Hand-over after the visit to a hospital molecular-biology laboratory

They need a bench shaker that heats and cools closed sample tubes while it mixes them, with tube blocks that can be exchanged. Today they carry tubes between a shaker, a heater and an ice tray, and the samples warm up on the way. We expect to sell 2,000 a year.

What it must do:
- Take one centrifuge load: 24 tubes of 1.5 ml, 10.8 mm across, 39 mm long, rim 13 mm.
- Hold 4 to 95 °C in rooms up to 25 °C, and go from 20 to 95 °C within 20 minutes.
- Mix on a 3 mm orbit, which their protocols prescribe, at 300 to 1,800 rpm.
- Change blocks without tools, with at most 35 N to release one. The instrument must tell at least six blocks apart.
- Keep the tubes covered but visible. The cover stays on while shaking and comes off with under 20 N.
- Be set with gloves on, and exchange programs by USB stick.

Where it stands:
- At most 250 mm wide, 350 mm deep and 200 mm high with covered tubes, without plugs. At most 12 kg, as one person carries it.
- The case may sway 0.4 mm to either side at most; balances stand on the same bench.
- 50 ml spilled round the block must not reach the electrics. It is wiped with 70% ethanol.
- 10,000 hours of shaking without service.
- 100 to 240 V through an IEC C14 inlet; safety to IEC 61010-1.
- Our existing heated hood must fit. It has two sockets of 8.3 mm bore, 14 mm deep and 120 mm apart, and a four-pin magnetic plug.

Factory cost should stay near €750 with one block.

We have our own assembly, machining and sheet-metal shop. Outside we can use foundries, forges, moulders of plastics and rubber, extruders, press shops, sintering, 3D printing, spring makers, die cutters, platers and electronics assemblers.

## Design

**What the orbit and the heat demand**

1. **Shaking load.** I design this block for 2,000 rpm, to have margin over 1,800. The acceleration is 209² × 0.0015 = 66 m/s². About 3.5 kg will orbit, so the drive must turn a force of 3.5 × 66 = 230 N. In 10,000 hours at 1,800 rpm it makes 1.1 × 10⁹ turns. Anything that slides or bends must survive that.

2. **Heating load.** Block core and plate hold about 0.7 kg of aluminium, and the tubes 36 g of water: 0.7 × 900 + 0.036 × 4,200 = 780 J/K. Warming by 75 K in 20 minutes takes 780 × 75 / 1,200 = 49 W, plus losses.

**Moving in a circle without turning**

3. **Leaf springs guide the carrier.** Three idler cranks would need throws that agree within the bearings' play. Crossed slides would make 10⁹ strokes of only 3 mm, which wears their tracks. Instead, I use two pairs of 0.8 mm stainless spring leaves. One pair carries an intermediate frame and yields sideways; the other carries the carrier on that frame and yields to front and rear. They are 30 mm high and 126 mm long between clamps. Bending stress at 1.5 mm is 3 × 190,000 × 0.8 × 1.5 / 126² = 43 MPa, far below their fatigue limit of roughly 400 MPa. They carry the weight on edge and need no grease.

4. **One bearing drives it.** A brushless 30 W motor turns an eccentric with 1.5 mm throw in a 15 × 28 × 7 mm ball bearing. With a catalogue rating of about 4.3 kN, its life is (4,300/230)³ × 10⁶ = 6.5 × 10⁹ turns. Sideways it also drives the frame of about 0.5 kg; even at a constant 4 × 66 = 264 N it would last 4.3 × 10⁹.

5. **The carrier is an extrusion.** It joins floor, cheeks, bearing rib and leaf flange. Milled from solid, about 0.5 kg would be left of a 2.2 kg block. The cost aim rules that out, so a profile is sawn to 86.4 mm and machined only at its seats, holes and bearing rib.

**Keeping the bench still**

6. **Balance first, then mass.** Without balance, even a 12 kg instrument would sway 3.5 × 1.5 / 12 = 0.44 mm to either side, before any resonance. A 15 mm steel half-disc on the eccentric opposes the throw. Its moment is estimated at 5,200 g mm, against 3,500 × 1.5 = 5,250. The intermediate frame moves sideways only, and its 500 × 1.5 = 750 g mm stay unbalanced.

7. **Two counterweights lower the orbiting mass.** Sink, plate and block all lie above the bearing. Two steel weights of about 0.74 kg each under the carrier bring the centre of mass down towards the disc. They dip beside the motor into a window of the chassis, with 2.5 mm left throughout the orbit.

8. **An iron chassis on soft feet takes the remainder.** The 12 mm casting holds about 0.46 litres, or 3.3 kg. Aluminium of that shape would weigh 1.2 kg and sway more. Sand casting also forms the pads and leaf pillars.

**Cooling something that shakes**

9. **Peltier modules, not a compressor.** Refrigerant pipes to an orbiting plate would flex 33 times a second, and heating would need a second system. Two 40 mm modules in series on 24 V heat or cool by polarity.

10. **The sink rides with them.** It is 112 × 106 mm with 16 fins of 25 mm, or 16 × 2 × 25 × 106 = 85,000 mm² of fin surface. A film closes the fins below, and a duct leads their air to a 70 mm fan of 8 W. With one of 4 W I estimate a drop of 20 K below the room, which is 5 °C in a 25 °C room and 1 K short. Twice the power turns a fan of this size about ∛2 = 1.26 times as fast, and it draws 1.26 times the air. The fins, an estimated 40 K above the room at the modules' 2 × 66 = 132 W, then run about 40 / √1.26 = 36 K above it. Roughly half of these 4 K reaches the plate, so the drop becomes 22 K. The price is some noise. A steel dowel takes the shaking load past the brittle modules. Foam round them keeps condensate out.

11. **Heat is limited twice.** Sensors watch plate and sink. Cut-outs in series open at 120 °C and 80 °C.

**A block that clicks on**

12. **Front hooks and a sprung rear handle.** At 66 m/s² the loaded block, about 0.75 kg, pushes sideways with 49 N some 20 mm above the plate. That is 1 N m, or 18 N of hold-down over the 56 mm half-width. Magnets strong enough to give reserve would resist removal equally, and thumb screws can be left loose. Two pins locate the block sideways with 0.05 mm play. Sloping stud heads turn the spring force into clamping.

13. **Springs.** Each gives 70,000 × 1⁴ / (8 × 6³ × 10) = 4.05 N/mm. Fully released, both are compressed 7.9 mm and give 64 N. Levers of 8.2 and 19.7 mm make that 27 N at the handle's tip, before friction.

14. **Core, jacket and lid.** The aluminium core has wells of 11.1 mm, with bores from below between them to save heat capacity. A glass-filled PBT jacket keeps fingers off the hot core. The clear polycarbonate lid snaps onto it.

15. **Recognition.** Two magnets, each north, south or absent, give 3 × 3 − 1 = 8 codes without contacts.

**Spills, case and controls**

16. **A folded rubber boot** joins the orbiting plate to the sunk deck. The deck drains through a pipe to the bench.

17. **Three case mouldings in flame-retardant PC-ABS.** The wall widens upward, so a wall and top in one piece would trap their core. I split them at the rim and bond them. A folded steel case would need many joints to make the sunk deck tight.

18. **Controls and hood.** A 4.3 inch touch display sets the run, and two raised silicone keys start it or mix briefly. Two 8 mm posts and a four-pin port serve the hood.

**Making it at 2,000 a year**

- Injection moulding: case, lid, jacket, block top, handle, duct. Even walls and draft.
- Rubber moulding: feet, keys, boot. Only small undercuts.
- Sand casting, then milling: chassis. Draft, and 2 mm of stock on pads.
- Extrusion, then machining: sink and carrier.
- Milling: core and plate; the core is then anodised.
- Sawing and drilling: frame bars, counterweights.
- Stamping: leaves, clamp strips. Webs wider than the sheet is thick.
- Laser and brake: rear panel, hooks; laser blanks for motor plate and disc; the disc is then machined.
- Turning: eccentric, studs, pins, posts.
- Die cutting: overlay, foam parts, fin cover.
- Coiling: latch springs. Etching and reflow: control board and key board.
- Bought: motor, bearing, fan, modules, supply, display, sensors, switches, sockets, fasteners.

**Assembly**

1. Screw motor and plate to the chassis; lock the eccentric on the shaft.
2. Press the bearing into the carrier. Clamp carrier, frame and leaves together on a surface plate; add the counterweights.
3. Lower this table onto the eccentric and clamp it to the pillars. Fit the balance disc.
4. Add sink, gasket, modules and plate.
5. Fit the rear panel with fan and duct, then supply and board; wire them. Add tray and feet.
6. Fit posts, keys, overlay and display to the housing top, and bond the shell to it. Lower this housing on and screw it from below. Bond the boot to the deck and tie it to the plate.
7. Build the block, hook it on and fit the lid.
8. Calibrate; test earth and insulation.

**Check against the brief**

- 24 tubes: met, with 0.15 mm play at each side.
- 4 to 95 °C: to be tested. With the 8 W fan I estimate a drop of 22 K, or 25 − 22 = 3 °C in a 25 °C room. That leaves only 1 K to spare, so the 4 °C must be tested in a room that warm.
- Heating in 20 minutes: to be tested; 49 W plus losses is needed.
- Orbit and speed: 3 mm met; speed range to be tested.
- Block change: no tools and eight codes, met. Release takes 27 N at the handle's tip by calculation; with friction, it is to be tested. It would exceed 35 N only when pressed less than 64 × 8.2 / 35 = 15 mm from the pivot; that is under the overhanging tip, where the 6 mm left above the jacket are too low for a finger.
- Lid: visibility met; about 15 N removal estimated, and its hold while shaking to be tested.
- Gloves and USB: port provided; glove use to be tested.
- Size: met, 220 × 318 × 170 mm with lid, within 250 × 350 × 200.
- Mass: about 10 kg by adding up the pieces, against 12; met.
- Sway: to be tested. About 0.25 mm is expected at a resonance near 700 rpm, inside the working range.
- Spill: to be tested. Wiping with 70% ethanol: not shown; lid and case must be tested for stress cracking at snaps and inserts.
- 10,000 hours: bearing and leaves meet it by calculation. Motor bearings, fan, boot and the leads that flex between board and carrier are to be tested.
- Mains inlet: met, with a C14 and a supply for 100 to 240 V. IEC 61010-1: to be tested. With the block off, the plate lies bare at up to 105 °C; a hot-surface mark isn't in the model yet and must be added.
- Hood: met on post size and pitch, 8 mm in 8.3, 12 mm high in 14 and 120 mm apart; the port has four contacts. Their layout and the hood's power draw have yet to be checked against its drawing.
- Cost: not costed; the parts must be priced against €750 before release. Extruded sink and carrier, sawn bars and a single drive bearing serve it.

Trade-offs I accept: pressing the block down takes an estimated 50 to 85 N at its middle, less at the rear. A residual couple of up to 1.5 N m reaches the chassis. Up to about 8 ml stay in the boot's fold and must be wiped out. Bleach must be kept off the aluminium. Warp of block top and duct must be checked on first mouldings.

design.py (build123d, millimetres) builds the pieces and their assembly, and ends with product, the parts list, where each made piece names the folder of its shop programs. Its other words: bodies: what moves as one, the first standing still; joins: how the copies of a body hold; joints: a tree, each at 0 in the pose drawn; after: joints that move first; holds_by: the pair that keeps a setting, or hand, or load; loose: taken away before the rest moves; stops: copies that meet at the end of a range; loops: pins that close a linkage; followers: pushed along until they touch; springs: their two ends; cables: drawn only; order: each copy with the way it comes from, and how far; show: about six seconds of the product at work; comes_out: pulls right out; bends: pressed aside as the other moves; in_place: wound, tied or threaded where it sits; yearly: how many are made in a year; spec: the ratings, loads, sizes and flows of such a product; turn: leaves its place by turning. Part 1 of 3:

FILE: design.py
"""Cooling thermo shaker, 3 mm orbit, with a quick-change block for 24 tubes of 1.5 ml."""
import functools
import math

from build123d import *


# Case: a tub that widens upward, under a cover that falls to the rear and down the nose
WALL = 3
TRAY_Z, SEAM_Z, TUB_Z = 14, 30, 135
WIDTH, FRONT, REAR, CORNER = 212, -146, 156, 27  # at the seam
SIDE_BOW, FRONT_BOW = 2.5, 6
SIDE_LEAN, NOSE_LEAN, REAR_LEAN = 2.4, 17, 1
LAP, LAP_H, RIM_LAP, RIM_LAP_H = 1.4, 2.5, 1.6, 2  # half laps of the shell with tray and top
BROW, BROW_R, TOP_FALL, NOSE_FALL = (-88.5, 131.5), 105, 2, 35.5
RIM_H, BEVEL, BLEND = 6.5, 5, 1.5
DECK_Z, DECK_Y, DECK_W, DECK_L, DECK_R, DECK_DRAFT = 115, 35, 201, 187, 23, 14
BLOCK_Y, THROW = 32, 1.5
MOTOR_Y = BLOCK_Y + THROW
DRAIN, DRAIN_D, DRAIN_Z, SPOUT_D, SPOUT_BORE, SPOUT_Z = (50, 117), 14.5, 103, 8, 5.6, 98  # the deck drains through a pipe of the tray
POST_D, POST_H, POST_R, POSTS = 8, 12, 3.5, [(-60, 112), (60, 112)]
POST_THREAD, POST_RELIEF = 7, (3, 1.3)
INSERT_D, INSERT_L, INSERT_BOSS, INSERT_BOSS_H = 5, 8, 9.5, 11
FOOT_D, FEET = 36, [(x, y) for x in (-77, 77) for y in (-102, 127)]
CUP_D, CUP_H = 41, 3  # the tray's rings round the feet
FOOT_RIM, FOOT_WALL, FOOT_SEAT, FOOT_BORE, SLEEVE_D, WASHER_D, WASHER_T = 10, 5, 11, 7.7, 8, 15, 1.2
TOWER_D, TOWERS = 17.5, [(-82, -67.5, 118), (82, -67.5, 118), (-52, 99.5, 103), (52, 99.5, 103)]
PORT_W, PORT_Z, RIB_X, RIB_Z, RIB_H = 148, 110, 60, 107, 14.5  # window and ribs for the rear panel
VENT_Y, VENT_W, VENT_L, VENT_PITCH, VENTS = -124, 5, 21, 7.5, 18  # air inlet, ahead of the supply

# Control panel
PANEL = Plane(Pos(0, -118, 116) * Rot(38, 0, 0))
PANEL_W, PANEL_H, PANEL_R, PANEL_BOW = 172, 89, 10, 2.5
OVERLAY_T, OVERLAY_GAP, OVERLAY_R = 0.3, 1.5, 2.5
SCREEN_X, SCREEN_W, SCREEN_H = -17.5, 97, 58
KEY_X, KEY_W, KEY_H, KEY_PITCH, KEY_PROUD, KEY_TRAVEL = 58.5, 20, 15, 33, 1.3, 0.3
KEY_WEB, KEY_RIM, KEY_WEB_T = 1.5, 2.3, 0.6  # each key hangs on a web, whose rim is sealed under the overlay
KEYS = [(KEY_X, s * KEY_PITCH / 2) for s in (1, -1)]
PANEL_DEPTH, SWITCH_H, PCB_T = 11, 5, 1.6
GLASS, GLASS_T, SEAL_T = (105.5, 67), 7, 1.5  # the display's seal is squeezed by a third
DISPLAY_HOLES = [(SCREEN_X + x, y) for x in (-57, 57) for y in (-30, 30)]
KEY_BOARD, KEY_HOLES = (24, 79), [(KEY_X, -35), (KEY_X, 35)]
PANEL_BOSS, PANEL_PILOT = 4.4, (1.8, 8.5)

# Chassis and electrics
CHASSIS_Z, CHASSIS_Y, CHASSIS_W, CHASSIS_L, CHASSIS_T = 18.5, 16.5, 190, 265, 12
LOW_PAD, MOTOR_PAD, PILLAR_W, PILLAR_H, CAST_STOCK = 15, 26.5, 22, 46.5, 2
TIE_X, TIE_Y, TIE_HOLE, GUTTER_X = 84, (-10, 55), 11, 97  # the side cables lie between chassis and tray, below all that moves
SUPPLY_Y, SUPPLY_PITCH, SUPPLY_STANDOFF = -82, (95.25, 44.45), 8  # 4 x 2 inch open-frame standard
BOARD, BOARD_PITCH, STANDOFF = (132, 62), (120, SUPPLY_PITCH[1]), 50
BOARD_Z = CHASSIS_Z + LOW_PAD + STANDOFF
CLIP_X, CLIP_BORE, CLIP_T, LOOM_DROP = 10, 5, 2.4, 16  # the stack's leads are gripped at both ends of their loop
REAR_Y, REAR_W, REAR_H, REAR_FOOT, REAR_T = 152.5, 153, 79, 23, 1.5
REAR_Z = CHASSIS_Z + LOW_PAD
REAR_SCREWS, DUCT_SCREWS = [(-52, 135.5), (52, 135.5)], [(-44.5, 9), (44.5, 9)]
EARTH, BOND, PANEL_BOND, CARRIER_BOND, TAG_T = (-64, 122), (64, 122), (56, 14), 19, 0.8  # the inlet's earth has its own screw
FAN, FAN_T, FAN_PITCH, FAN_UP = 70, 25, 61.5, 40
INLET_AT, SWITCH_AT, USB_AT, HOOD_PORT_AT = (-57, 32), (-57, 62), (61, 30), (61, 58)  # on the rear panel
INLET, SWITCH, USB, HOOD_PORT = (27, 31), (13, 19), (20, 11), (20, 7)
DUCT_W, DUCT_T, DUCT_TOP, DUCT_MOUTH, DUCT_DRAFT, FAN_LEAD_UP = 84, 1.5, 77.2, 61, 1, 45
DUCT_FLOOR = [(0, 3), (33, 3.6), (58, 44.5), (68, 44.7)]  # ahead of the rear panel, and up from its foot

# Mains switch: a sprung plunger in the rocker's stem rides over the fulcrum of a see-saw contact blade
SWITCH_DEPTH, SWITCH_FLOOR, ROCKER_ROOM, ROCKER_UNDER, ROCKER_SWING, TRUNNION_D, STEM_D, STEM_L = 12, -11, 10.2, -2, 24, 2, 4.6, 7.5
BLADE_W, BLADE_L, BLADE_T, BLADE_TILT, FULCRUM_Z, CONTACT_Y = 4.6, 14, 0.6, 12, -9, 6
PLUNGER_D, PLUNGER_L, CLICK_SEAT, CLICK_WIRE, CLICK_COILS, CLICK_FREE = 3, 4, 1.5, 0.45, 8, 9
PLUNGER_TIP = ((FULCRUM_Z * math.cos(math.radians(BLADE_TILT)) + BLADE_T + PLUNGER_D / 2)
               / math.cos(math.radians(ROCKER_SWING / 2 + BLADE_TILT)) - PLUNGER_D / 2)
CLICK_FITTED = CLICK_SEAT - PLUNGER_TIP - PLUNGER_L
STEM = Rot(ROCKER_SWING / 2, 0, 0)

# Drive and oscillating frame
MOTOR_D, MOTOR_L, MOTOR_PILOT, MOTOR_PITCH, SHAFT_D, SHAFT_L = 50, 25, 25, (26, 26), 8, 18
MOTOR_Z = CHASSIS_Z + MOTOR_PAD
MOUNT, MOUNT_PITCH, MOUNT_T = (46, 86), (32, 72), 4
LEAF_Z, LEAF_FREE, LEAF_H, LEAF_T = 49, 126, 30, 0.8
BAR, STRIP_T, CLAMP_PITCH, CLAMP_HOLE, CLAMP_R, CLAMP_TAP = 15, 4, 16, 5.1, 2, (13, 16)
CLAMP_AT = (LEAF_FREE + BAR) / 2
CROSS_L = 170
SIDE_L = LEAF_FREE - 2 * (BAR + LEAF_T)
CARRIER_L = SIDE_L - 2 * STRIP_T
CARRIER_Z, CARRIER_T, CHEEK_X, CHEEK_T, CHEEK_H, CHEEK_TAP = 55, 8, 49, 8, 51.5, (12, 15)
WEIGHT, WEIGHT_X, WEIGHT_PITCH, WEIGHT_BORE, WEIGHT_ROOM = (32, 86, 35), 45, (80, 56), (10, 6), THROW + 3
BEARING_BORE, BEARING_D, BEARING_W, BEARING_LIP, BEARING_Z, BEARING_BOSS = 15, 28, 7, 24, 66.5, 35  # ball bearing 6902
JOURNAL_D, BEARING_SEAT = BEARING_BORE - 0.01, BEARING_D - 0.015  # g6 and N7: the load turns with the inner ring, which floats
BOSS_TOP = BEARING_Z + BEARING_W - CARRIER_Z
HUB_D, HUB_H, JOURNAL_H, BORE_DEPTH, FLAT, SET_UP = 18, 19, 10, 16, 0.5, (5.5, 12)
ECCENTRIC_Z = MOTOR_Z + SHAFT_L - BORE_DEPTH  # the bore's floor stands on the shaft's end
DISC_R, DISC_HUB, DISC_T, DISC_RECESS, DISC_SEAT, DISC_SCREW, DISC_TAP = 41.5, 12, 15, (BEARING_BOSS + 3, 10), 11.5, (0, 3), (8, 10)
DISC_Z, DISC_BORE = ECCENTRIC_Z + HUB_H + JOURNAL_H - DISC_SEAT, BEARING_BORE + 0.05

# Thermal stack
SINK_W, SINK_L, SINK_T, FIN_H, FIN_ROOT, FIN_TIP, FIN_PITCH = 112, 106, 6, 25, 2, 1.4, 5
FINS, FIN_COVER, FIN_COVER_T = [FIN_PITCH * i for i in range(-8, 9) if i], (82, SINK_L, 2), 0.5
SINK_Z = CARRIER_Z + CHEEK_H
SINK_PITCH, LEAD_HOLE, LEAD_HOLE_D = (2 * CHEEK_X, 74), (0, -14), 7
MODULE, MODULE_T, MODULE_X, NEST, NEST_DEPTH, NEST_RELIEF = 40, 4, 27.5, 40.4, 0.5, 5
MODULES, MODULE_Z = [(-MODULE_X, 0), (MODULE_X, 0)], SINK_Z + SINK_T - NEST_DEPTH
STACK_PITCH, STACK_BORE, STACK_SINK, STACK_WASHERS = (2 * MODULE_X, 50), 8, 5, (1, 0.6)
DOWEL, DOWEL_D, DOWEL_L, DOWEL_DEPTH = (0, 12), 4, 12, 5  # takes the shaking load past the modules
GASKET_T, GASKET_INSET, GASKET_WINDOW = 5, 2, (98, 64, 8)  # drawn free; it is squeezed by 30%
PLATE_W, PLATE_FRONT, PLATE_REAR, PLATE_T, PLATE_R, LIP_R, LIP_L = 112, -53, 48, 8, 4, 1.5, 7
PLATE_L, PLATE_Y = PLATE_REAR - PLATE_FRONT - LIP_L, (PLATE_REAR + PLATE_FRONT + LIP_L) / 2  # without the lip
BLOCK_Z = MODULE_Z + MODULE_T + PLATE_T
GROOVE_Z, GROOVE_W, GROOVE_DEPTH = -4.7, 1.5, 2  # for the boot's bead
BOOT_T, BOOT_BEAD, BOOT_NECK, BOOT_RIB, BOOT_GAP, BOOT_FLANGE = 0.9, 1.8, (1.2, 2.6), 1.8, 11, 3.5
BOOT_FOLD = [(BOOT_T / 2, GROOVE_Z), (7, -10), (10, -6.6), (BOOT_GAP + BOOT_FLANGE, DECK_Z - BLOCK_Z + BOOT_T / 2)]  # where each flat ends, and its height
CUTOUT_Y, CUTOUT_POCKET, CUTOUT_T, SENSOR_D, SENSOR_DEPTH = -26, (27, 9, 3.5), 4, 6, 7
SINK_SENSOR, SINK_SENSOR_DEPTH = (19, -27), 5
CODES = [(-17, 26), (17, 26)]  # Hall sensors under the coding magnets
GUIDES, GUIDE_D, GUIDE_UP, GUIDE_TIP, GUIDE_SHANK = [(0, -40.5), (0, 29)], 8, 6, (0.8, 10.6), (5, 5.5)
GUIDE_PLAY, GUIDE_FLARE, GUIDE_DEPTH = 0.05, 1.3, 11
GUIDE_SLOTS = [(1.5, 8), (0.5, 0.5)]  # room ahead of each pin and behind it: the rear one keeps the released block from sliding off

# Block, for up to 2,000 rpm: heights count from the thermal plate
SKIN, JACKET_W, JACKET_L, JACKET_R = 2, 149, 122, 15
SKIRT_Z, SHELF_Z, LEDGE_Z, STEP_Z, TOP_Z = -5, 17, 24, 31, 37
NOTCH_Y, NOTCH_MOUTH, NOTCH_FLOOR, NOTCH_R = 44.5, 61, 36, 9
LID_INSET, STEP_INSET, STEP_DRAFT, LID_H = 0.5, 2.8, 3, 22
GRIP_X, GRIP_L, GRIP_Z, LUG_PITCH, LUG_W = 80, 60, 12, 96, 10
# The lid's beads snap under the jacket's: corners of each, as (proud of its wall, above the ledge)
LID_BEAD, JACKET_BEAD = [(0, 0), (0.25, 1), (0, 2.2)], [(0, 1.1), (0.55, 2), (0, 6.8)]
WELL_Y, WELL_PITCH = -2, 18
WELLS = [(WELL_PITCH * (i - 2.5), WELL_Y + WELL_PITCH * (j - 1.5)) for j in range(4) for i in range(6)]
WELL_D, WELL_LEAD, WELL_CONE, WELL_TIP, WELL_FLOOR = 11.1, 0.5, 9, 3.1, 1.5  # tube 1.5 hole
CONE_Z = WELL_FLOOR + WELL_TIP + (WELL_D / 2 * math.cos(math.radians(WELL_CONE)) - WELL_TIP) / math.sin(math.radians(WELL_CONE))
CORE_L, CORE_H, CORE_R, CORE_LEDGE, TOE_H = 76, 34, 4, 3, 12.5
CORE_REAR, CORE_LEDGE_Z = WELL_Y + CORE_L / 2, STEP_Z - SKIN
BOSS_Z, BOSS_BORE, BOSS_FLOOR, BOSSES = 26, 7, 3, [(x, WELL_Y + y) for x in (-36, 0, 36) for y in (-18, 18)]
WELL_SEAL_T, WELL_SEAL_HOLE = 1.5, 11.7  # drawn free; it is squeezed by a third
RELIEF_D, RELIEF_DEPTH = 12, 27.5  # bores from below lighten the core; by row, their columns each side
RELIEF_COLUMNS = {-2: (1, 2, 3), -1: (1, 3), 0: (0, 1, 2, 3), 1: (1, 3), 2: (2, 3)}
RELIEFS = [(WELL_PITCH * i, WELL_Y + WELL_PITCH * j) for j, columns in RELIEF_COLUMNS.items() for i in range(-3, 4) if abs(i) in columns]
MAGNET_D, MAGNET_T, MAGNET_POCKET = 5, 2, (5.1, 2.2)

HOOK_X, HOOK_W, HOOK_T, HOOK_H, HOOK_ANGLE, HOOK_LEG, HOOK_PITCH, HOOK_UP = 36, 22, 1.5, 12, 50, 2.5, 12, 6.5
HOOK_TAP, HOOK_HOLE, HOOK_TOUCH = (8, 10), 3.2, 1  # the lip bears on the hook's slope, so the springs draw it tight without setting
TOE_Y = PLATE_FRONT - HOOK_TOUCH * math.sin(math.radians(HOOK_ANGLE))
HOOK_Z = HOOK_TOUCH * math.cos(math.radians(HOOK_ANGLE)) - LIP_R
HOOK_SCREWS = [s * HOOK_X + t * HOOK_PITCH / 2 for s in (-1, 1) for t in (-1, 1)]
STUDS, STUD_THREAD, STUD_RELIEF, STUD_SLOT = [(-5.5, 41.5), (5.5, 41.5)], 7, (2.3, 1.3), (1.5, 1.2)
STUD_HEAD = [(2.25, 0), (2.25, 4.1), (4.8, 5.7), (4.8, 5.9), (3.8, 8.5)]  # neck, 32 degree undercut, 70 degree lead-in
YOKE_W, YOKE_REAR, YOKE_H, BAY_W, BAY_L = 35, 57, 14.5, 25, 18
PIVOT_Y, PIVOT_Z, PIVOT_D, PIVOT_HUB = 44.5, 12, 3, 6.2
HANDLE_W, HANDLE_SWING, BLOCK_TILT = 18, 18, 12
SEAT_Y, SEAT_Z = 5, 7  # the spring's seat, from the pivot
HANDLE = [(0.5, -7.1), (1.4, -10), (2.6, -11.4), (6.3, -11.4), (6.3, -2), (8.5, 1.5), (8.5, 3.5), (11.5, 3.5), (11.5, 5.2), (8.7, 6.6),
          (8.7, 8.8), (13.9, 15.2), (12, 16.8), (7, 10.7), (SEAT_Y, 10.5), (SEAT_Y, 3.2), (2.2, 1.5), (2.2, -1.5), (3.4, -2.7), (3.4, -5.3)]
SPRING_D, SPRING_BORE, SPRING_WIRE, SPRING_COILS, SPRING_FREE, SPRING_FITTED = 7, 7.5, 1, 10, 23.5, 18
SPRING_X, SPRING_Y = 4.3, PIVOT_Y + SEAT_Y - SPRING_FITTED

TAP_DRILL, CLEAR, HEAD_BORE, PRESS = {3: 2.5, 4: 3.3, 5: 4.2}, {3: 3.4, 4: 4.5, 5: 5.5}, 6.5, 0.02
COUNTERSINK = 9  # ISO 10642 M4
CUT = Mode.SUBTRACT


def tan(angle):
    return math.tan(math.radians(angle))


def level(z):
    return Plane.XY.offset(z)


def corners(pitch, y=0):
    return [(i * pitch[0] / 2, y + j * pitch[1] / 2) for i, j in ((-1, -1), (1, -1), (1, 1), (-1, 1))]


# ---------------------------------------------------------------- features, made at each current place
def rod(d, z0, z1, mode=Mode.ADD, draft=0):
    """A round boss or hole, d across at z0, that narrows toward z1."""
    radii = (d / 2, d / 2 - abs(z1 - z0) * tan(draft))
    with Locations((0, 0, (z0 + z1) / 2)):
        if draft:
            Cone(*radii[::1 if z1 > z0 else -1], abs(z1 - z0), mode=mode)
        else:
            Cylinder(d / 2, abs(z1 - z0), mode=mode)


def slab(w, l, z0, z1, x=0, y=0, mode=Mode.ADD):
    with Locations((x, y, (z0 + z1) / 2)):
        Box(w, l, abs(z1 - z0), mode=mode)


def pad(sketch, z0, z1, mode=Mode.ADD, draft=0):
    """The sketch, laid at z0 and extruded to z1, toward which it narrows."""
    shape = extrude(sketch, abs(z1 - z0), taper=draft, mode=Mode.PRIVATE)
    add(Pos(0, 0, z0) * (shape if z1 > z0 else shape.mirror(Plane.XY)), mode=mode)


def tapped(d, thread, depth):
    rod(d, -thread, 0, CUT)
    rod(TAP_DRILL[d], -depth, 0, CUT)


# ---------------------------------------------------------------- outlines
def rounded(w, l, r, x=0, y=0):
    with BuildSketch() as s, Locations((x, y)):
        RectangleRounded(w, l, r)
    return s.sketch


def bowed(w, y0, y1, r, side=0, front=0, rear=0):
    """A rounded outline, w wide from y0 to y1, whose sides bulge."""
    x = w / 2 - side
    points = [(-x, y0 + front), (x, y0 + front), (x, y1 - rear), (-x, y1 - rear)]
    with BuildSketch() as s:
        with BuildLine():
            for a, b, bow in zip(points, points[1:] + points[:1], (front, side, rear, side)):
                SagittaArc(a, b, -bow) if bow else Line(a, b)
        make_face()
        fillet(s.vertices(), r)
    return s.sketch


def bent(t, back, angle, leg):
    """Section of a strip that lies on the x axis and bends up at the origin, with an inner radius of t."""
    with BuildSketch() as s:
        with BuildLine():
            outer = JernArc((0, 0), (1, 0), 2 * t, angle)
            inner = JernArc((0, t), (1, 0), t, angle)
            Polyline((0, 0), (-back, 0), (-back, t), (0, t))
            Polyline(outer @ 1, outer @ 1 + (outer % 1) * leg, inner @ 1 + (inner % 1) * leg, inner @ 1)
        make_face()
    return s.sketch


def plan(inset=0, z=SEAM_Z):
    """The tub's outline at height z."""
    side, nose, rear = ((z - SEAM_Z) * tan(lean) - inset for lean in (SIDE_LEAN, NOSE_LEAN, REAR_LEAN))
    return bowed(WIDTH + 2 * side, FRONT - nose, REAR + rear, CORNER - inset, SIDE_BOW, FRONT_BOW)


def panel_outline(grow=0, down=0):
    return bowed(PANEL_W + 2 * grow, -PANEL_H / 2 - grow - down, PANEL_H / 2 + grow, PANEL_R + grow, 0, PANEL_BOW, PANEL_BOW)


def plate_outline(grow=0):
    """The thermal plate under its lip."""
    return rounded(PLATE_W + 2 * grow, PLATE_L + 2 * grow, PLATE_R + grow, y=PLATE_Y)


def notched(inset):
    """Outline of block and lid, with the notch for the handle."""
    x, y = JACKET_W / 2, JACKET_L / 2
    half = [(x, -y), (x, y), (NOTCH_MOUTH / 2, y), (NOTCH_FLOOR / 2, NOTCH_Y)]
    with BuildSketch() as s:
        Polygon(*half, *[(-u, v) for u, v in half[::-1]], align=None)
        fillet(s.vertices().filter_by(lambda v: abs(v.X) < x), NOTCH_R)
        fillet(s.vertices().filter_by(lambda v: abs(v.X) > x - 1), JACKET_R)
        offset(amount=-inset)
    return s.sketch


# ---------------------------------------------------------------- case
def roof(drop):
    """All that lies more than drop under the cover's top."""
    y, z = BROW[0], BROW[1] - drop
    with BuildPart() as p:
        with BuildSketch(Plane.YZ) as s:
            Polygon((y - 140, -40), (y + 320, -40), (y + 320, z - 320 * tan(TOP_FALL)), (y, z), (y - 140, z - 140 * tan(NOSE_FALL)), align=None)
            fillet(s.vertices().sort_by(Axis.Y)[-1], BROW_R)
        extrude(amount=WIDTH, both=True)
    return p.part


@functools.cache
def tub(inset=0):
    with BuildPart() as p:
        loft([level(z) * plan(inset, z) for z in (SEAM_Z, TUB_Z)], ruled=True)
        add(roof(RIM_H), mode=Mode.INTERSECT)
    return p.part


def rim(inset):
    return [f for f in tub(inset).faces() if f.normal_at().Z > 0.5]


def under_rim(inset, depth):
    with BuildPart() as p:
        extrude(rim(inset), depth, dir=(0, 0, -1))
    return p.part


def basin(grow):
    """What the sunk deck takes out of the cover."""
    with BuildPart() as p:
        pad(rounded(DECK_W + 2 * grow, DECK_L + 2 * grow, DECK_R + grow, y=DECK_Y), BROW[1], DECK_Z - grow, draft=DECK_DRAFT)
        fillet(p.edges().group_by(Axis.Z)[0], 2 + grow)
    return p.part


@functools.cache
def cover_body(inset=0):
    """The top cover as a solid or, with an inset, the room under it."""
    with BuildPart() as p:
        extrude(rim(inset), RIM_H - inset, dir=(0, 0, 1))
        crown = [f for f in p.faces() if f.normal_at().Z > 0.5]
        chamfer([e for f in crown for e in f.edges() if sum(e in g.edges() for g in crown) == 1], BEVEL * (1 - inset / RIM_H))
        add(roof(RIM_H) if inset else basin(WALL) & roof(1))
        plinth = loft([PANEL.offset(-inset) * panel_outline(1 - inset), PANEL.offset(-24 - inset) * panel_outline(6 - inset, 16)], mode=Mode.PRIVATE)
        for shape, mode in ((plinth - roof(inset + 1), Mode.ADD), (basin(inset), CUT)):
            add(shape, mode=mode)
            fillet(p.edges(Select.NEW), BLEND)
    return p.part


def key_outline(grow=0):
    return rounded(KEY_W + 2 * grow, KEY_H + 2 * grow, 2 + grow)


def panel_windows():
    return [rounded(SCREEN_W, SCREEN_H, 2, SCREEN_X), *(Pos(at) * key_outline(KEY_WEB) for at in KEYS)]


def panel_boss():
    """Its end is square to the panel and its back upright, so that it draws with the cover."""
    with BuildPart() as p:
        loft([level(-PANEL_DEPTH) * rounded(PANEL_BOSS, PANEL_BOSS, 2), level(-WALL) * rounded(PANEL_BOSS + 0.2, PANEL_BOSS + 5.8, 2, y=2.8)])
    return p.part


def make_top_cover():
    with BuildPart() as p:
        add(cover_body())
        add(cover_body(WALL), mode=CUT)
        add(under_rim(RIM_LAP + 0.2, RIM_LAP_H) - under_rim(WALL, 2 * RIM_LAP_H))  # tongue that enters the shell
        pad(Pos(0, BLOCK_Y) * plate_outline(BOOT_GAP), DECK_Z - WALL, DECK_Z, CUT, draft=1)
        with Locations(DRAIN):
            rod(SPOUT_D, DECK_Z - WALL, SPOUT_Z, draft=1)
            rod(SPOUT_BORE, DECK_Z, SPOUT_Z, CUT, draft=1)
        for x in (-RIB_X, RIB_X):  # back the rear panel against plugs and fingers
            pad(rounded(2.2, 12, 0.8, x, REAR_Y - REAR_T - 6.3), RIB_Z + RIB_H, RIB_Z, draft=1)
        with Locations(level(DECK_Z)), Locations(POSTS):  # blind, so that the deck stays tight
            rod(INSERT_BOSS, -WALL, -INSERT_BOSS_H, draft=1)
            rod(INSERT_D, -INSERT_L - 1, 0, CUT)
        with Locations(TOWERS):
            rod(INSERT_BOSS, INSERT_BOSS_H, 0, draft=1)
            rod(INSERT_D, 0, INSERT_L + 1.5, CUT)
        with Locations(PANEL):
            for window in panel_windows():
                pad(window, -WALL, 0, CUT)
            with Locations(KEYS):
                pad(key_outline(KEY_WEB + KEY_RIM + 0.7), 0, -KEY_WEB_T, CUT, draft=40)
            with Locations(DISPLAY_HOLES + KEY_HOLES):
                add(panel_boss())
                rod(PANEL_PILOT[0], -PANEL_DEPTH, PANEL_PILOT[1] - PANEL_DEPTH, CUT)
    return p.part


def shell_port():
    with BuildPart() as p:
        pad(rounded(PORT_W, 20, 2, y=REAR), SEAM_Z, PORT_Z, draft=1)
    return p.part


def make_shell():
    with BuildPart() as p:
        add(tub())
        add(tub(WALL), mode=CUT)
        pad(plan(LAP), SEAM_Z, SEAM_Z + LAP_H + 0.2, CUT, draft=2)
        add(under_rim(RIM_LAP, RIM_LAP_H + 0.2), mode=CUT)
        add(shell_port(), mode=CUT)
    return p.part


def tray_body(inset=0):
    with BuildPart() as p:
        loft([level(z) * plan(inset, z) for z in (TRAY_Z + inset, SEAM_Z)], ruled=True)
        fillet(p.edges().group_by(Axis.Z)[0], 4 - inset)
    return p.part


def make_tray():
    with BuildPart() as p:
        add(tray_body())
        pad(plan(LAP + 0.25), SEAM_Z, SEAM_Z + LAP_H, draft=2)
        add(tray_body(WALL), mode=CUT)
        pad(plan(WALL), SEAM_Z, SEAM_Z + LAP_H, CUT)
        with Locations(FEET):
            rod(12, TRAY_Z + WALL, CHASSIS_Z, draft=2)
            rod(CUP_D, TRAY_Z, TRAY_Z - CUP_H, draft=2)
            rod(FOOT_D + 1.5, TRAY_Z - CUP_H, TRAY_Z, CUT, draft=2)
            rod(CLEAR[5], TRAY_Z, CHASSIS_Z, CUT)
        rod(6, TRAY_Z, TRAY_Z - CUP_H, draft=5)  # sprue pad
        for x, y, top in TOWERS:
            with Locations((x, y)):
                rod(TOWER_D, TRAY_Z, top, draft=1)
                rod(TOWER_D - 5, TRAY_Z, top - WALL, CUT, draft=1)
                rod(CLEAR[4], TRAY_Z, top, CUT)
        with Locations(DRAIN):
            rod(DRAIN_D, TRAY_Z, DRAIN_Z, draft=0.6)
            rod(DRAIN_D - 4, TRAY_Z, DRAIN_Z, CUT, draft=0.6)
        with Locations((0, VENT_Y)), GridLocations(VENT_PITCH, 0, VENTS, 1):
            pad(rounded(VENT_W, VENT_L, 1.5), TRAY_Z + WALL, TRAY_Z, CUT, draft=3)
    return p.part


def make_foot():
    """A damping mount: the hub rides on a conical web over a fluted rim, which stops the tray under a push."""
    r, bore, hub = FOOT_D / 2, FOOT_BORE / 2, WASHER_D / 2
    with BuildPart() as p:
        with BuildSketch(Plane.XZ) as s:  # drawn unloaded: the hub settles 2 mm
            Polygon((bore, TRAY_Z), (bore, FOOT_SEAT), (hub, FOOT_SEAT), (r - FOOT_WALL - 0.5, FOOT_RIM - 2.5), (r - FOOT_WALL, 0), (r - 0.3, 0),
                    (r, FOOT_RIM), (hub - 0.5, TRAY_Z), align=None)
            fillet(s.vertices().group_by(Axis.Y)[0], 0.8)
        revolve(axis=Axis.Z)
        with PolarLocations(r + 2.5, 8, 22.5):
            rod(10, 0, TRAY_Z, CUT, draft=1)
    return p.part


def make_post():
    with BuildPart() as p:
        rod(POST_D, 0, POST_H)
        fillet(p.edges().sort_by(Axis.Z)[-1], POST_R)
        rod(POST_RELIEF[0], -POST_RELIEF[1], 0)
        rod(4, -POST_THREAD, -POST_RELIEF[1])
        chamfer(p.edges().sort_by(Axis.Z)[0], 0.5)
    return p.part


def make_overlay():
    with BuildPart() as p:
        with BuildSketch():
            add(panel_outline())
            add(rounded(SCREEN_W + OVERLAY_GAP, SCREEN_H + OVERLAY_GAP, OVERLAY_R, SCREEN_X), mode=CUT)
            with Locations(KEYS):
                RectangleRounded(KEY_W + OVERLAY_GAP, KEY_H + OVERLAY_GAP, OVERLAY_R, mode=CUT)
        extrude(amount=OVERLAY_T)
    return p.part


def make_display_seal():
    with BuildPart() as p:
        with BuildSketch():
            RectangleRounded(*GLASS, 2)
            RectangleRounded(SCREEN_W + 1, SCREEN_H + 1, 2, mode=CUT)
        extrude(amount=SEAL_T)
    return p.part


def make_key():
    with BuildPart() as p:
        pad(key_outline(), 0, KEY_PROUD, draft=1)
        fillet(p.edges().group_by(Axis.Z)[-1], 0.8)
        pad(key_outline(KEY_WEB + KEY_RIM), -KEY_WEB_T, 0)
        pad(key_outline(), -KEY_WEB_T, -WALL, draft=10)
        rod(5, -WALL, SWITCH_H - PANEL_DEPTH, draft=3)  # bears on the switch
    return p.part


# ---------------------------------------------------------------- chassis and electrics
LOW_PADS = REAR_SCREWS + [EARTH, BOND]
SUPPLY_PADS = corners(((SUPPLY_PITCH[0] + BOARD_PITCH[0]) / 2, SUPPLY_PITCH[1]), SUPPLY_Y)
MOTOR_PADS = corners(MOUNT_PITCH, MOTOR_Y)
PADS = [(MOTOR_PAD, MOTOR_PADS), (LOW_PAD, SUPPLY_PADS + LOW_PADS)]
PAD_TAP = (9, 11.5)
PAD_HOLES = [(3, LOW_PAD, corners(SUPPLY_PITCH, SUPPLY_Y) + corners(BOARD_PITCH, SUPPLY_Y)), (4, MOTOR_PAD, MOTOR_PADS), (4, LOW_PAD, LOW_PADS)]


def drive_window():
    """Room for the motor, its leads and the orbiting counterweights."""
    with BuildSketch() as s:
        with Locations((0, MOTOR_Y)):
            Rectangle(2 * WEIGHT_X, MOTOR_D + 6)
            Rectangle(12, CLAMP_AT + 20, align=(Align.CENTER, Align.MAX))
            with GridLocations(2 * WEIGHT_X, 0, 2, 1):
                Rectangle(WEIGHT[0] + 2 * WEIGHT_ROOM, WEIGHT[1] + 2 * WEIGHT_ROOM)
        fillet(s.vertices(), 3)
    return s.sketch


def chassis_casting():
    """The chassis as it leaves the sand, with stock on pads and pillars."""
    with BuildPart() as p:
        pad(rounded(CHASSIS_W, CHASSIS_L, 20, y=CHASSIS_Y), 0, CHASSIS_T, draft=2)
        with Locations(LOW_PADS):
            rod(12, CHASSIS_T, LOW_PAD + CAST_STOCK, draft=3)
        with Locations(MOTOR_PADS):
            rod(15, CHASSIS_T, MOTOR_PAD + CAST_STOCK, draft=3)
        with Locations(SUPPLY_PADS):
            pad(rounded(22, 10, 4.5), CHASSIS_T, LOW_PAD + CAST_STOCK, draft=3)
        with Locations((0, BLOCK_Y + CLAMP_AT)), GridLocations(CROSS_L - PILLAR_W + 2 * (CAST_STOCK + 1), 0, 2, 1):
            pad(rounded(PILLAR_W, BAR + 1, 2), CHASSIS_T, PILLAR_H, draft=1.5)
        top = p.faces().filter_by(Plane.XY).sort_by(Axis.Z)[1]
        fillet([e for w in top.inner_wires() for e in w.edges()] + top.outer_wire().edges(), 3)
        with Locations([at[:2] for at in TOWERS]):
            rod(TOWER_D + 4, CHASSIS_T, 0, CUT, draft=2)
        for x, y, _ in TOWERS[:2]:  # the front holes are open to the edge
            pad(rounded(2 * TOWER_D, TOWER_D - 2, 3, x + math.copysign(TOWER_D, x), y), CHASSIS_T, 0, CUT, draft=2)
        pad(rounded(DRAIN_D + 4, 2 * DRAIN_D + 4, DRAIN_D / 2 + 1, DRAIN[0], DRAIN[1] - DRAIN_D / 2), LOW_PAD + CAST_STOCK, 0, CUT, draft=1.5)
        pad(drive_window(), CHASSIS_T + 3, 0, CUT, draft=2)
        with Locations([(x, y) for x in (-TIE_X, TIE_X) for y in TIE_Y]):
            rod(TIE_HOLE, CHASSIS_T, 0, CUT, draft=2)
    return p.part


def make_chassis():
    with BuildPart() as p:
        add(chassis_casting())
        for height, places in PADS:
            with Locations(places):
                rod(24, height, PILLAR_H, CUT)
        for d, height, places in PAD_HOLES:
            with Locations(level(height)), Locations(places):
                tapped(d, *PAD_TAP)
        with Locations(FEET):
            rod(5, 0, CHASSIS_T, CUT)
        for side in (1, -1):
            with Locations(Pos(side * CROSS_L / 2, BLOCK_Y + CLAMP_AT, LEAF_Z - CHASSIS_Z)):
                slab(10, 2 * BAR, -LEAF_H / 2, LEAF_H, side * 5, mode=CUT)  # the leaf stands on this ledge
                with Locations(Rot(0, side * 90, 0)), GridLocations(CLAMP_PITCH, 0, 2, 1):
                    tapped(5, *CLAMP_TAP)
    return p.part


def rear_openings():
    """Cut-outs of the rear panel: x across, y up from its foot."""
    with BuildSketch() as s:
        with Locations(PANEL_BOND):
            Circle(CLEAR[4] / 2)
        with Locations(DUCT_SCREWS):
            Circle(CLEAR[3] / 2)
        with Locations((0, FAN_UP)):
            with Locations(corners((FAN_PITCH, FAN_PITCH))):
                Circle(2.6)
            for x in range(-27, 28, 6):
                with Locations((x, 0)):
                    SlotOverall(round(2 * math.sqrt((FAN / 2 - 1) ** 2 - x ** 2)), 4, rotation=90)
        for at, size in ((INLET_AT, INLET), (SWITCH_AT, SWITCH), (USB_AT, USB), (HOOD_PORT_AT, HOOD_PORT)):
            with Locations(at):
                RectangleRounded(size[0] + 0.3, size[1] + 0.3, 0.3)
    return s.sketch


def make_rear_panel():
    with BuildPart() as p:
        with BuildSketch(Plane.YZ), Locations((-2 * REAR_T, 0)):
            add(bent(REAR_T, REAR_FOOT - 2 * REAR_T, 90, REAR_H - 2 * REAR_T))
        extrude(amount=REAR_W / 2, both=True)
        extrude(Plane.XZ * rear_openings(), REAR_T, mode=CUT)
        with Locations((0, -REAR_Y)), Locations(REAR_SCREWS):
            rod(CLEAR[4], 0, REAR_T, CUT)
    return p.part


def duct_body(inset=0):
    with BuildPart() as p:
        for i, (z, floor) in enumerate(DUCT_FLOOR):
            off = inset + z * tan(DUCT_DRAFT)
            low, high = floor + inset, DUCT_TOP - off
            with BuildSketch(level(z - inset * tan(30) * (i in (1, 2)))), Locations((0, (low + high) / 2)):
                Rectangle(DUCT_W - 2 * off, high - low)
        loft(ruled=True)
    return p.part


def make_duct():
    """A funnel through which the fan draws air from the fins; its lip reaches under them. The rear panel is at z = 0."""
    end, lip = DUCT_FLOOR[-1][0], DUCT_FLOOR[-1][1] + DUCT_T
    with BuildPart() as p:
        add(duct_body())
        with Locations(DUCT_SCREWS):
            rod(6.5, 0, 9, draft=1)
            rod(2.3, 0, 9, CUT)
        add(duct_body(DUCT_T), mode=CUT)
        with BuildSketch(Plane.YZ):
            Polygon((lip + 0.1, end), (lip + 0.3, DUCT_MOUTH), (DUCT_TOP, DUCT_MOUTH), (DUCT_TOP, end), align=None)
        extrude(amount=DUCT_W, both=True, mode=CUT)
        pad(rounded(8, 5, 2, DUCT_W / 2, FAN_LEAD_UP), 0, 3, CUT, draft=3)  # way for the fan's leads
    return p.part


def make_control_board():
    with BuildPart() as p:
        slab(*BOARD, 0, PCB_T)
        with Locations(corners(BOARD_PITCH)):
            Hole(1.6)
    return p.part


def make_key_board():
    with BuildPart() as p:
        slab(*KEY_BOARD, 0, PCB_T)
        with Locations([(0, y) for _, y in KEY_HOLES]):
            Hole(1.35)
    return p.part


# ---------------------------------------------------------------- drive and oscillating frame
def make_motor_plate():
    with BuildPart() as p:
        pad(rounded(*MOUNT, 6), 0, MOUNT_T)
        Hole(MOTOR_PILOT / 2 + 0.15)
        with Locations(corners(MOTOR_PITCH)):
            Hole(CLEAR[3] / 2)
        with Locations(corners(MOUNT_PITCH)):
            Hole(CLEAR[4] / 2)
    return p.part


def make_eccentric():
    """About the journal's axis; the motor's shaft runs THROW behind it."""
    with BuildPart() as p:
        rod(HUB_D, 0, HUB_H)
        rod(JOURNAL_D, HUB_H, HUB_H + JOURNAL_H)
        chamfer(p.edges().sort_by(Axis.Z)[-1], 0.2)
        with Locations(level(HUB_H + JOURNAL_H)), Locations(DISC_SCREW):
            tapped(4, *DISC_TAP)
        with Locations((0, THROW)):
            rod(SHAFT_D, 0, BORE_DEPTH, CUT)
        with Locations(Plane.XZ), Locations([(0, z) for z in SET_UP]):
            rod(4, 0, HUB_D, CUT)
    return p.part


def disc_outline():
    """About the journal's axis; the weight stands opposite the throw."""
    with BuildSketch() as s:
        with Locations((0, THROW)):
            Circle(DISC_R)
        split(bisect_by=Plane.XZ.offset(-THROW), keep=Keep.BOTTOM)
        Circle(DISC_HUB)
        fillet(s.vertices().filter_by(lambda v: abs(v.Y - THROW) < 0.01), 2)
    return s.sketch


def make_balance_disc():
    """It hangs round the bearing, in its plane. It is seated on the journal's end, and keyed by its screw, which stands off centre."""
    with BuildPart() as p:
        pad(disc_outline(), 0, DISC_T)
        rod(DISC_RECESS[0], 0, DISC_RECESS[1], CUT)
        rod(DISC_BORE, 0, DISC_SEAT, CUT)
        with Locations(level(DISC_T)), Locations(DISC_SCREW):
            CounterSinkHole(CLEAR[4] / 2, COUNTERSINK / 2, counter_sink_angle=90)
    return p.part


def make_counterweight():
    with BuildPart() as p:
        Box(*WEIGHT)
        with Locations(Pos(WEIGHT_PITCH[0] / 2 - WEIGHT_X, 0, -WEIGHT[2] / 2) * Rot(180, 0, 0)), GridLocations(0, WEIGHT_PITCH[1], 1, 2):
            CounterBoreHole(CLEAR[5] / 2, WEIGHT_BORE[0] / 2, WEIGHT_BORE[1])
    return p.part


def make_leaf():
    with BuildPart() as p:
        pad(rounded(LEAF_FREE + 2 * BAR, LEAF_H, CLAMP_R), 0, LEAF_T)
        with GridLocations(2 * CLAMP_AT, CLAMP_PITCH, 2, 2):
            Hole(CLAMP_HOLE / 2)
    return p.part


def make_clamp_strip():
    with BuildPart() as p:
        pad(rounded(BAR, LEAF_H, CLAMP_R), 0, STRIP_T)
        with GridLocations(0, CLAMP_PITCH, 1, 2):
            Hole(CLAMP_HOLE / 2)
    return p.part


def frame_bar(length):
    with BuildPart() as p:
        Box(length, BAR, LEAF_H)
        with Locations(Rot(0, 90, 0), Rot(0, -90, 0)), Locations((0, 0, length / 2)), GridLocations(CLAMP_PITCH, 0, 2, 1):
            tapped(5, *CLAMP_TAP)
    return p.part


def make_side_bar():
    return frame_bar(SIDE_L)


def make_cross_bar():
    with BuildPart() as p:
        add(frame_bar(CROSS_L))
        with Locations(Plane.XZ), Locations((-CLAMP_AT, 0)), GridLocations(0, CLAMP_PITCH, 1, 2):
            Hole(CLEAR[5] / 2)
    return p.part


def make_spacer():
    with BuildPart() as p:
        Box(BAR, BAR, LEAF_H)
        with Locations(Plane.XZ), GridLocations(0, CLAMP_PITCH, 1, 2):
            Hole(CLEAR[5] / 2)
    return p.part


def carrier_section(stock=0):
    """An extruded floor with two cheeks for the sink, a rib for the bearing and a flange for the leaves."""
    low = (Align.CENTER, Align.MIN)
    left, right, foot = -CHEEK_X - CHEEK_T / 2, CLAMP_AT + BAR / 2, LEAF_Z - LEAF_H / 2 - CARRIER_Z
    with BuildSketch() as s:
        with Locations(((left + right) / 2, 0)):
            Rectangle(right - left, CARRIER_T, align=low)
        with Locations((CLAMP_AT, foot)):
            Rectangle(BAR, CARRIER_T - foot, align=low)
        Rectangle(BEARING_BOSS + 2, BOSS_TOP, align=low)
        with GridLocations(2 * CHEEK_X, 0, 2, 1):
            Rectangle(CHEEK_T, CHEEK_H + stock, align=low)
        fillet(s.vertices().filter_by(lambda v: v.Y < CHEEK_H - 1), 1)
    return s.sketch


def make_carrier():
    with BuildPart() as p:
        extrude(Plane.XZ * carrier_section(), CARRIER_L / 2, both=True)
        slab(BEARING_BOSS + 6, CARRIER_L, CARRIER_T, BOSS_TOP, mode=CUT)
        rod(BEARING_BOSS, CARRIER_T, BOSS_TOP)
        rod(BEARING_LIP, 0, BOSS_TOP, CUT)
        with Locations(level(BOSS_TOP)):
            CounterSinkHole(BEARING_SEAT / 2, BEARING_D / 2 + 0.5, BEARING_W, 90)
        with Locations(corners(WEIGHT_PITCH)):
            rod(5, 0, CARRIER_T, CUT)
        with Locations(level(CHEEK_H)), Locations(corners(SINK_PITCH)):
            tapped(4, *CHEEK_TAP)
        with Locations(Pos(CHEEK_X, CARRIER_L / 2, CARRIER_BOND) * Rot(-90, 0, 0)):
            tapped(4, *PAD_TAP)
        with Locations((CLAMP_AT, 0, LEAF_Z - CARRIER_Z)), Locations(Rot(90, 0, 0), Rot(-90, 0, 0)):
            with Locations((0, 0, CARRIER_L / 2)), GridLocations(0, CLAMP_PITCH, 1, 2):
                tapped(5, *CLAMP_TAP)
    return p.part


# ---------------------------------------------------------------- thermal stack
NEST_CORNERS = corners((NEST - 2, NEST - 2))


def sink_section(stock=0):
    fin = [(-FIN_ROOT / 2, 0), (-FIN_TIP / 2, -FIN_H), (FIN_TIP / 2, -FIN_H), (FIN_ROOT / 2, 0)]
    x, top = SINK_W / 2, SINK_T + stock
    return [(x, 0), (x, top), (-x, top), (-x, 0), *[(at + u, v) for at in FINS for u, v in fin]]


def make_heat_sink():
    with BuildPart() as p:
        with BuildSketch(Plane.XZ):
            Polygon(*sink_section(), align=None)
        extrude(amount=SINK_L / 2, both=True)
        for d, places in ((3, corners(STACK_PITCH)), (LEAD_HOLE_D, [LEAD_HOLE]), (DOWEL_D - PRESS, [DOWEL])):
            with Locations(places):
                rod(d, 0, SINK_T, CUT)
        with Locations(level(SINK_T)):
            with Locations(corners(SINK_PITCH)):
                CounterSinkHole(CLEAR[4] / 2, COUNTERSINK / 2, SINK_T, 90)
            with Locations(MODULES):
                slab(NEST, NEST, -NEST_DEPTH, 0, mode=CUT)
                with Locations(NEST_CORNERS):
                    rod(NEST_RELIEF, -NEST_DEPTH, 0, CUT)
            with Locations(SINK_SENSOR):
                rod(SENSOR_D, -SINK_SENSOR_DEPTH, 0, CUT)
            pad(rounded(*CUTOUT_POCKET, y=-CUTOUT_Y), -CUTOUT_T, 0, CUT)
    return p.part


def make_fin_cover():
    with BuildPart() as p:
        pad(rounded(*FIN_COVER), 0, FIN_COVER_T)
    return p.part


def make_gasket():
    with BuildPart() as p:
        with BuildSketch():
            add(plate_outline(-GASKET_INSET))
            RectangleRounded(*GASKET_WINDOW, mode=CUT)
        extrude(amount=GASKET_T)
    return p.part


def make_boot():
    """Seals the deck to the orbiting plate, and sheds spills and condensate onto the deck. Its fold has slack for the whole orbit."""
    starts = [-1, *(end for end, _ in BOOT_FOLD)]
    with BuildPart() as p:
        with BuildSketch(Plane.XZ.shift_origin((PLATE_W / 2, 0, 0))):
            with BuildLine():
                FilletPolyline([(x, z) for start, (end, z) in zip(starts, BOOT_FOLD) for x in (start, end)], radius=BOOT_T)
                offset(amount=BOOT_T / 2)
            make_face()
            with Locations((0.2 - GROOVE_DEPTH, GROOVE_Z)):
                Rectangle(GROOVE_DEPTH, BOOT_BEAD, align=(Align.MIN, Align.CENTER))
            with Locations((0, GROOVE_Z)):
                Rectangle(*BOOT_NECK, align=(Align.MIN, Align.CENTER))
            with Locations((0, GROOVE_Z - BOOT_NECK[1] / 2)):
                Rectangle(BOOT_RIB, BOOT_T, align=(Align.MIN, Align.MAX))  # the tie lies on this rib
        sweep(path=plate_outline().wire())
    return p.part


def make_thermal_plate():
    """Its top, on which the block lies, is at z = 0."""
    with BuildPart() as p:
        pad(plate_outline(), -PLATE_T, 0)
        pad(plate_outline(1) - plate_outline(-GROOVE_DEPTH), GROOVE_Z - GROOVE_W / 2, GROOVE_Z + GROOVE_W / 2, CUT)
        with BuildSketch(Plane.YZ), Locations((PLATE_FRONT + LIP_L, -LIP_R)):
            SlotOverall(2 * LIP_L, 2 * LIP_R)  # the round lip that the hooks turn on
        extrude(amount=PLATE_W / 2, both=True)
        with Locations(corners(STACK_PITCH)):
            CounterBoreHole(CLEAR[3] / 2, STACK_BORE / 2, STACK_SINK)
        with Locations(STUDS):
            Hole(1.5)
        with Locations(GUIDES):
            rod(GUIDE_SHANK[0], -GUIDE_SHANK[1] - 0.5, 0, CUT)
            rod(GUIDE_SHANK[0] - 0.2, -GUIDE_SHANK[1] - 1, 0, CUT)
        with Locations(DOWEL):
            rod(DOWEL_D + PRESS, -PLATE_T, DOWEL_DEPTH - PLATE_T, CUT)
            rod(DOWEL_D - 0.2, -PLATE_T, DOWEL_DEPTH + 0.5 - PLATE_T, CUT)
        with Locations(CODES + [(0, 0)]):
            rod(SENSOR_D, -PLATE_T, SENSOR_DEPTH - PLATE_T, CUT)
        pad(rounded(*CUTOUT_POCKET, y=CUTOUT_Y), -PLATE_T, CUTOUT_T - PLATE_T, CUT)
    return p.part


def make_centring_pin():
    r, shank, length = (GUIDE_D - GUIDE_PLAY) / 2, (GUIDE_SHANK[0] + PRESS) / 2, GUIDE_SHANK[1]
    with BuildPart() as p:
        with BuildSketch(Plane.XZ):
            Polygon((0, -length), (shank - 0.3, -length), (shank, 0.5 - length), (shank, 0), (r, 0), (r, GUIDE_UP), GUIDE_TIP, (0, GUIDE_TIP[1]), align=None)
        revolve(axis=Axis.Z)
    return p.part


def make_latch_stud():
    top = STUD_HEAD[-1][1]
    with BuildPart() as p:
        with BuildSketch(Plane.XZ):
            Polygon((0, -STUD_THREAD), (1.1, -STUD_THREAD), (1.5, 0.4 - STUD_THREAD), (1.5, -STUD_RELIEF[1]), (STUD_RELIEF[0] / 2, -STUD_RELIEF[1]),
                    (STUD_RELIEF[0] / 2, 0), *STUD_HEAD, (0, top), align=None)
        revolve(axis=Axis.Z)
        slab(10, STUD_SLOT[0], top - STUD_SLOT[1], top, mode=CUT)
    return p.part

# ---------------------------------------------------------------- block and lid
def core_outline():
    with BuildSketch() as s:
        with Locations((0, TOE_Y)):
            Rectangle(PLATE_W, CORE_REAR - TOE_Y, align=(Align.CENTER, Align.MIN))
            Rectangle(YOKE_W, YOKE_REAR - TOE_Y, align=(Align.CENTER, Align.MIN))
        front, middle, rear = s.vertices().group_by(Axis.Y)
        fillet(front + rear + middle.filter_by(lambda v: abs(v.X) > YOKE_W), 3)
        fillet(s.vertices().filter_by(lambda v: abs(v.X) < YOKE_W and v.Y < CORE_REAR + 1), 7.5)
    return s.sketch


def core_step(grow=0):
    """The core's top, which passes through the jacket."""
    inset = 2 * (CORE_LEDGE - grow)
    return rounded(PLATE_W - inset, CORE_L - inset, CORE_R + grow, y=WELL_Y)


def latch_bay():
    return rounded(BAY_W, BAY_L, 3.2, y=CORE_REAR + BAY_L / 2)


def guide_slots(grow=0):
    with BuildSketch() as s:
        for (x, y), (ahead, behind) in zip(GUIDES, GUIDE_SLOTS):
            with Locations((x, y + (behind - ahead) / 2)):
                SlotCenterToCenter(ahead + behind, GUIDE_D + 2 * grow, rotation=90)
    return s.sketch


def well():
    """Tube 1.5 hole: a bore, an 18 degree cone and a round tip."""
    with BuildPart() as p:
        with BuildSketch(Plane.XZ):
            with BuildLine():
                tip = JernArc((0, WELL_FLOOR), (1, 0), WELL_TIP, 90 - WELL_CONE)
                Polyline(tip @ 1, (WELL_D / 2, CONE_Z), (WELL_D / 2, CORE_H - WELL_LEAD), (WELL_D / 2 + WELL_LEAD, CORE_H), (0, CORE_H), tip @ 0)
            make_face()
        revolve(axis=Axis.Z)
    return p.part


def make_core():
    with BuildPart() as p:
        pad(core_outline(), 0, CORE_LEDGE_Z)
        slab(PLATE_W, 30, TOE_H, CORE_H, y=CORE_REAR - CORE_L - 15, mode=CUT)
        slab(PLATE_W, 30, YOKE_H, CORE_H, y=CORE_REAR + 15, mode=CUT)
        pad(core_step(), CORE_LEDGE_Z, CORE_H)
        with Locations(WELLS):
            add(well(), mode=CUT)
        with Locations(BOSSES):
            rod(HEAD_BORE, 0, BOSS_Z - BOSS_FLOOR, CUT)
            rod(CLEAR[3], 0, BOSS_Z, CUT)
            rod(BOSS_BORE, BOSS_Z, CORE_H, CUT)
        with Locations(CODES):
            rod(MAGNET_POCKET[0], 0, MAGNET_POCKET[1], CUT)
        pad(guide_slots(), 0, GUIDE_DEPTH, CUT)
        pad(guide_slots(GUIDE_FLARE), 0, 2 * GUIDE_FLARE, CUT, draft=30)
        with Locations(RELIEFS):
            rod(RELIEF_D, 0, RELIEF_DEPTH, CUT)
        pad(latch_bay(), 0, YOKE_H, CUT)
        with Locations(Plane.YZ), Locations((PIVOT_Y, PIVOT_Z)):
            rod(PIVOT_D - PRESS, -YOKE_W / 2, YOKE_W / 2, CUT)
        with Locations(Plane.XZ), Locations((0, PIVOT_Z + SEAT_Z)), GridLocations(2 * SPRING_X, 0, 2, 1):
            rod(SPRING_BORE, -CORE_REAR, -SPRING_Y, CUT)
        with Locations(Plane.XZ.offset(-TOE_Y)), Locations([(x, HOOK_UP) for x in HOOK_SCREWS]):
            tapped(3, *HOOK_TAP)
    return p.part


def jacket_body(inset=0):
    with BuildPart() as p:
        pad(rounded(JACKET_W - 2 * inset, JACKET_L - 2 * inset, JACKET_R - inset), SKIRT_Z, SHELF_Z - inset, draft=1)
        pad(notched(inset + (SHELF_Z - inset - SKIRT_Z) * tan(1)), SHELF_Z - inset, LEDGE_Z - inset, draft=1)
        pad(notched(STEP_INSET + inset), LEDGE_Z - inset, STEP_Z - inset, draft=STEP_DRAFT)
    return p.part


def handle_window():
    with BuildPart() as p:
        pad(rounded(HANDLE_W + 2, 20, 1, y=PIVOT_Y + 3.5), SHELF_Z - SKIN - 1, LEDGE_Z + 1, draft=3)
    return p.part


def beads(inset, profile):
    """Two in front and two behind, on the wall that stands inset from the block's outline; they point outward where proud is positive."""
    root = -math.copysign(0.5, profile[1][0])
    points = [(root, profile[0][1]), *profile, (root, profile[-1][1])]
    with BuildPart() as p:
        with BuildSketch(Plane.YZ.offset(LUG_PITCH / 2), Plane.YZ.offset(-LUG_PITCH / 2)):
            Polygon(*[(JACKET_L / 2 - inset - z * tan(STEP_DRAFT) + proud, z) for proud, z in points], align=None)
        extrude(amount=LUG_W / 2, both=True)
        mirror(about=Plane.XZ)
    return p.part


def make_jacket():
    with BuildPart() as p:
        add(jacket_body())
        add(jacket_body(SKIN), mode=CUT)
        pad(core_step(0.3), CORE_LEDGE_Z, STEP_Z, CUT)
        add(handle_window(), mode=CUT)
        add(Pos(0, 0, LEDGE_Z) * beads(STEP_INSET, JACKET_BEAD))
    return p.part


def make_well_seal():
    with BuildPart() as p:
        pad(core_step(1), 0, WELL_SEAL_T)
        for d, places in ((WELL_SEAL_HOLE, WELLS), (BOSS_BORE, BOSSES)):
            with Locations(places):
                Hole(d / 2)
    return p.part


def well_cover_body(inset=0):
    with BuildPart() as p:
        pad(notched(STEP_INSET + (STEP_Z - LEDGE_Z) * tan(STEP_DRAFT) + inset), STEP_Z, TOP_Z - inset, draft=STEP_DRAFT)
        fillet(p.edges().group_by(Axis.Z)[-1], 0.8)
    return p.part


def make_well_cover():
    under = TOP_Z - SKIN
    with BuildPart() as p:
        add(well_cover_body())
        add(well_cover_body(SKIN), mode=CUT)
        pad(core_step(2.4), under, STEP_Z, draft=1)  # a rib that holds the jacket on the core's ledge
        pad(core_step(1.1), STEP_Z, under, CUT, draft=1)
        with Locations(BOSSES):
            rod(6.5, under, BOSS_Z, draft=1)
            rod(2.4, BOSS_Z, under, CUT)
        with Locations(level(TOP_Z)), Locations(WELLS):
            CounterSinkHole(WELL_D / 2 + 0.1, WELL_D / 2 + 0.6, SKIN, 90)
    return p.part


def lid_body(inset=0):
    with BuildPart() as p:
        pad(notched(LID_INSET + inset), 0, LID_H - inset, draft=STEP_DRAFT)
        fillet(p.edges().group_by(Axis.Z)[-1], 2.5 - inset)
    return p.part


def under_grips(w):
    """A flat under each grip, on which the mould's halves shut."""
    with BuildPart() as p:
        for z, size in ((0, (w - 0.4, GRIP_L + 1.2)), (GRIP_Z, (w, GRIP_L))):
            with BuildSketch(level(z)):
                Rectangle(*size)
        loft()
    return p.part
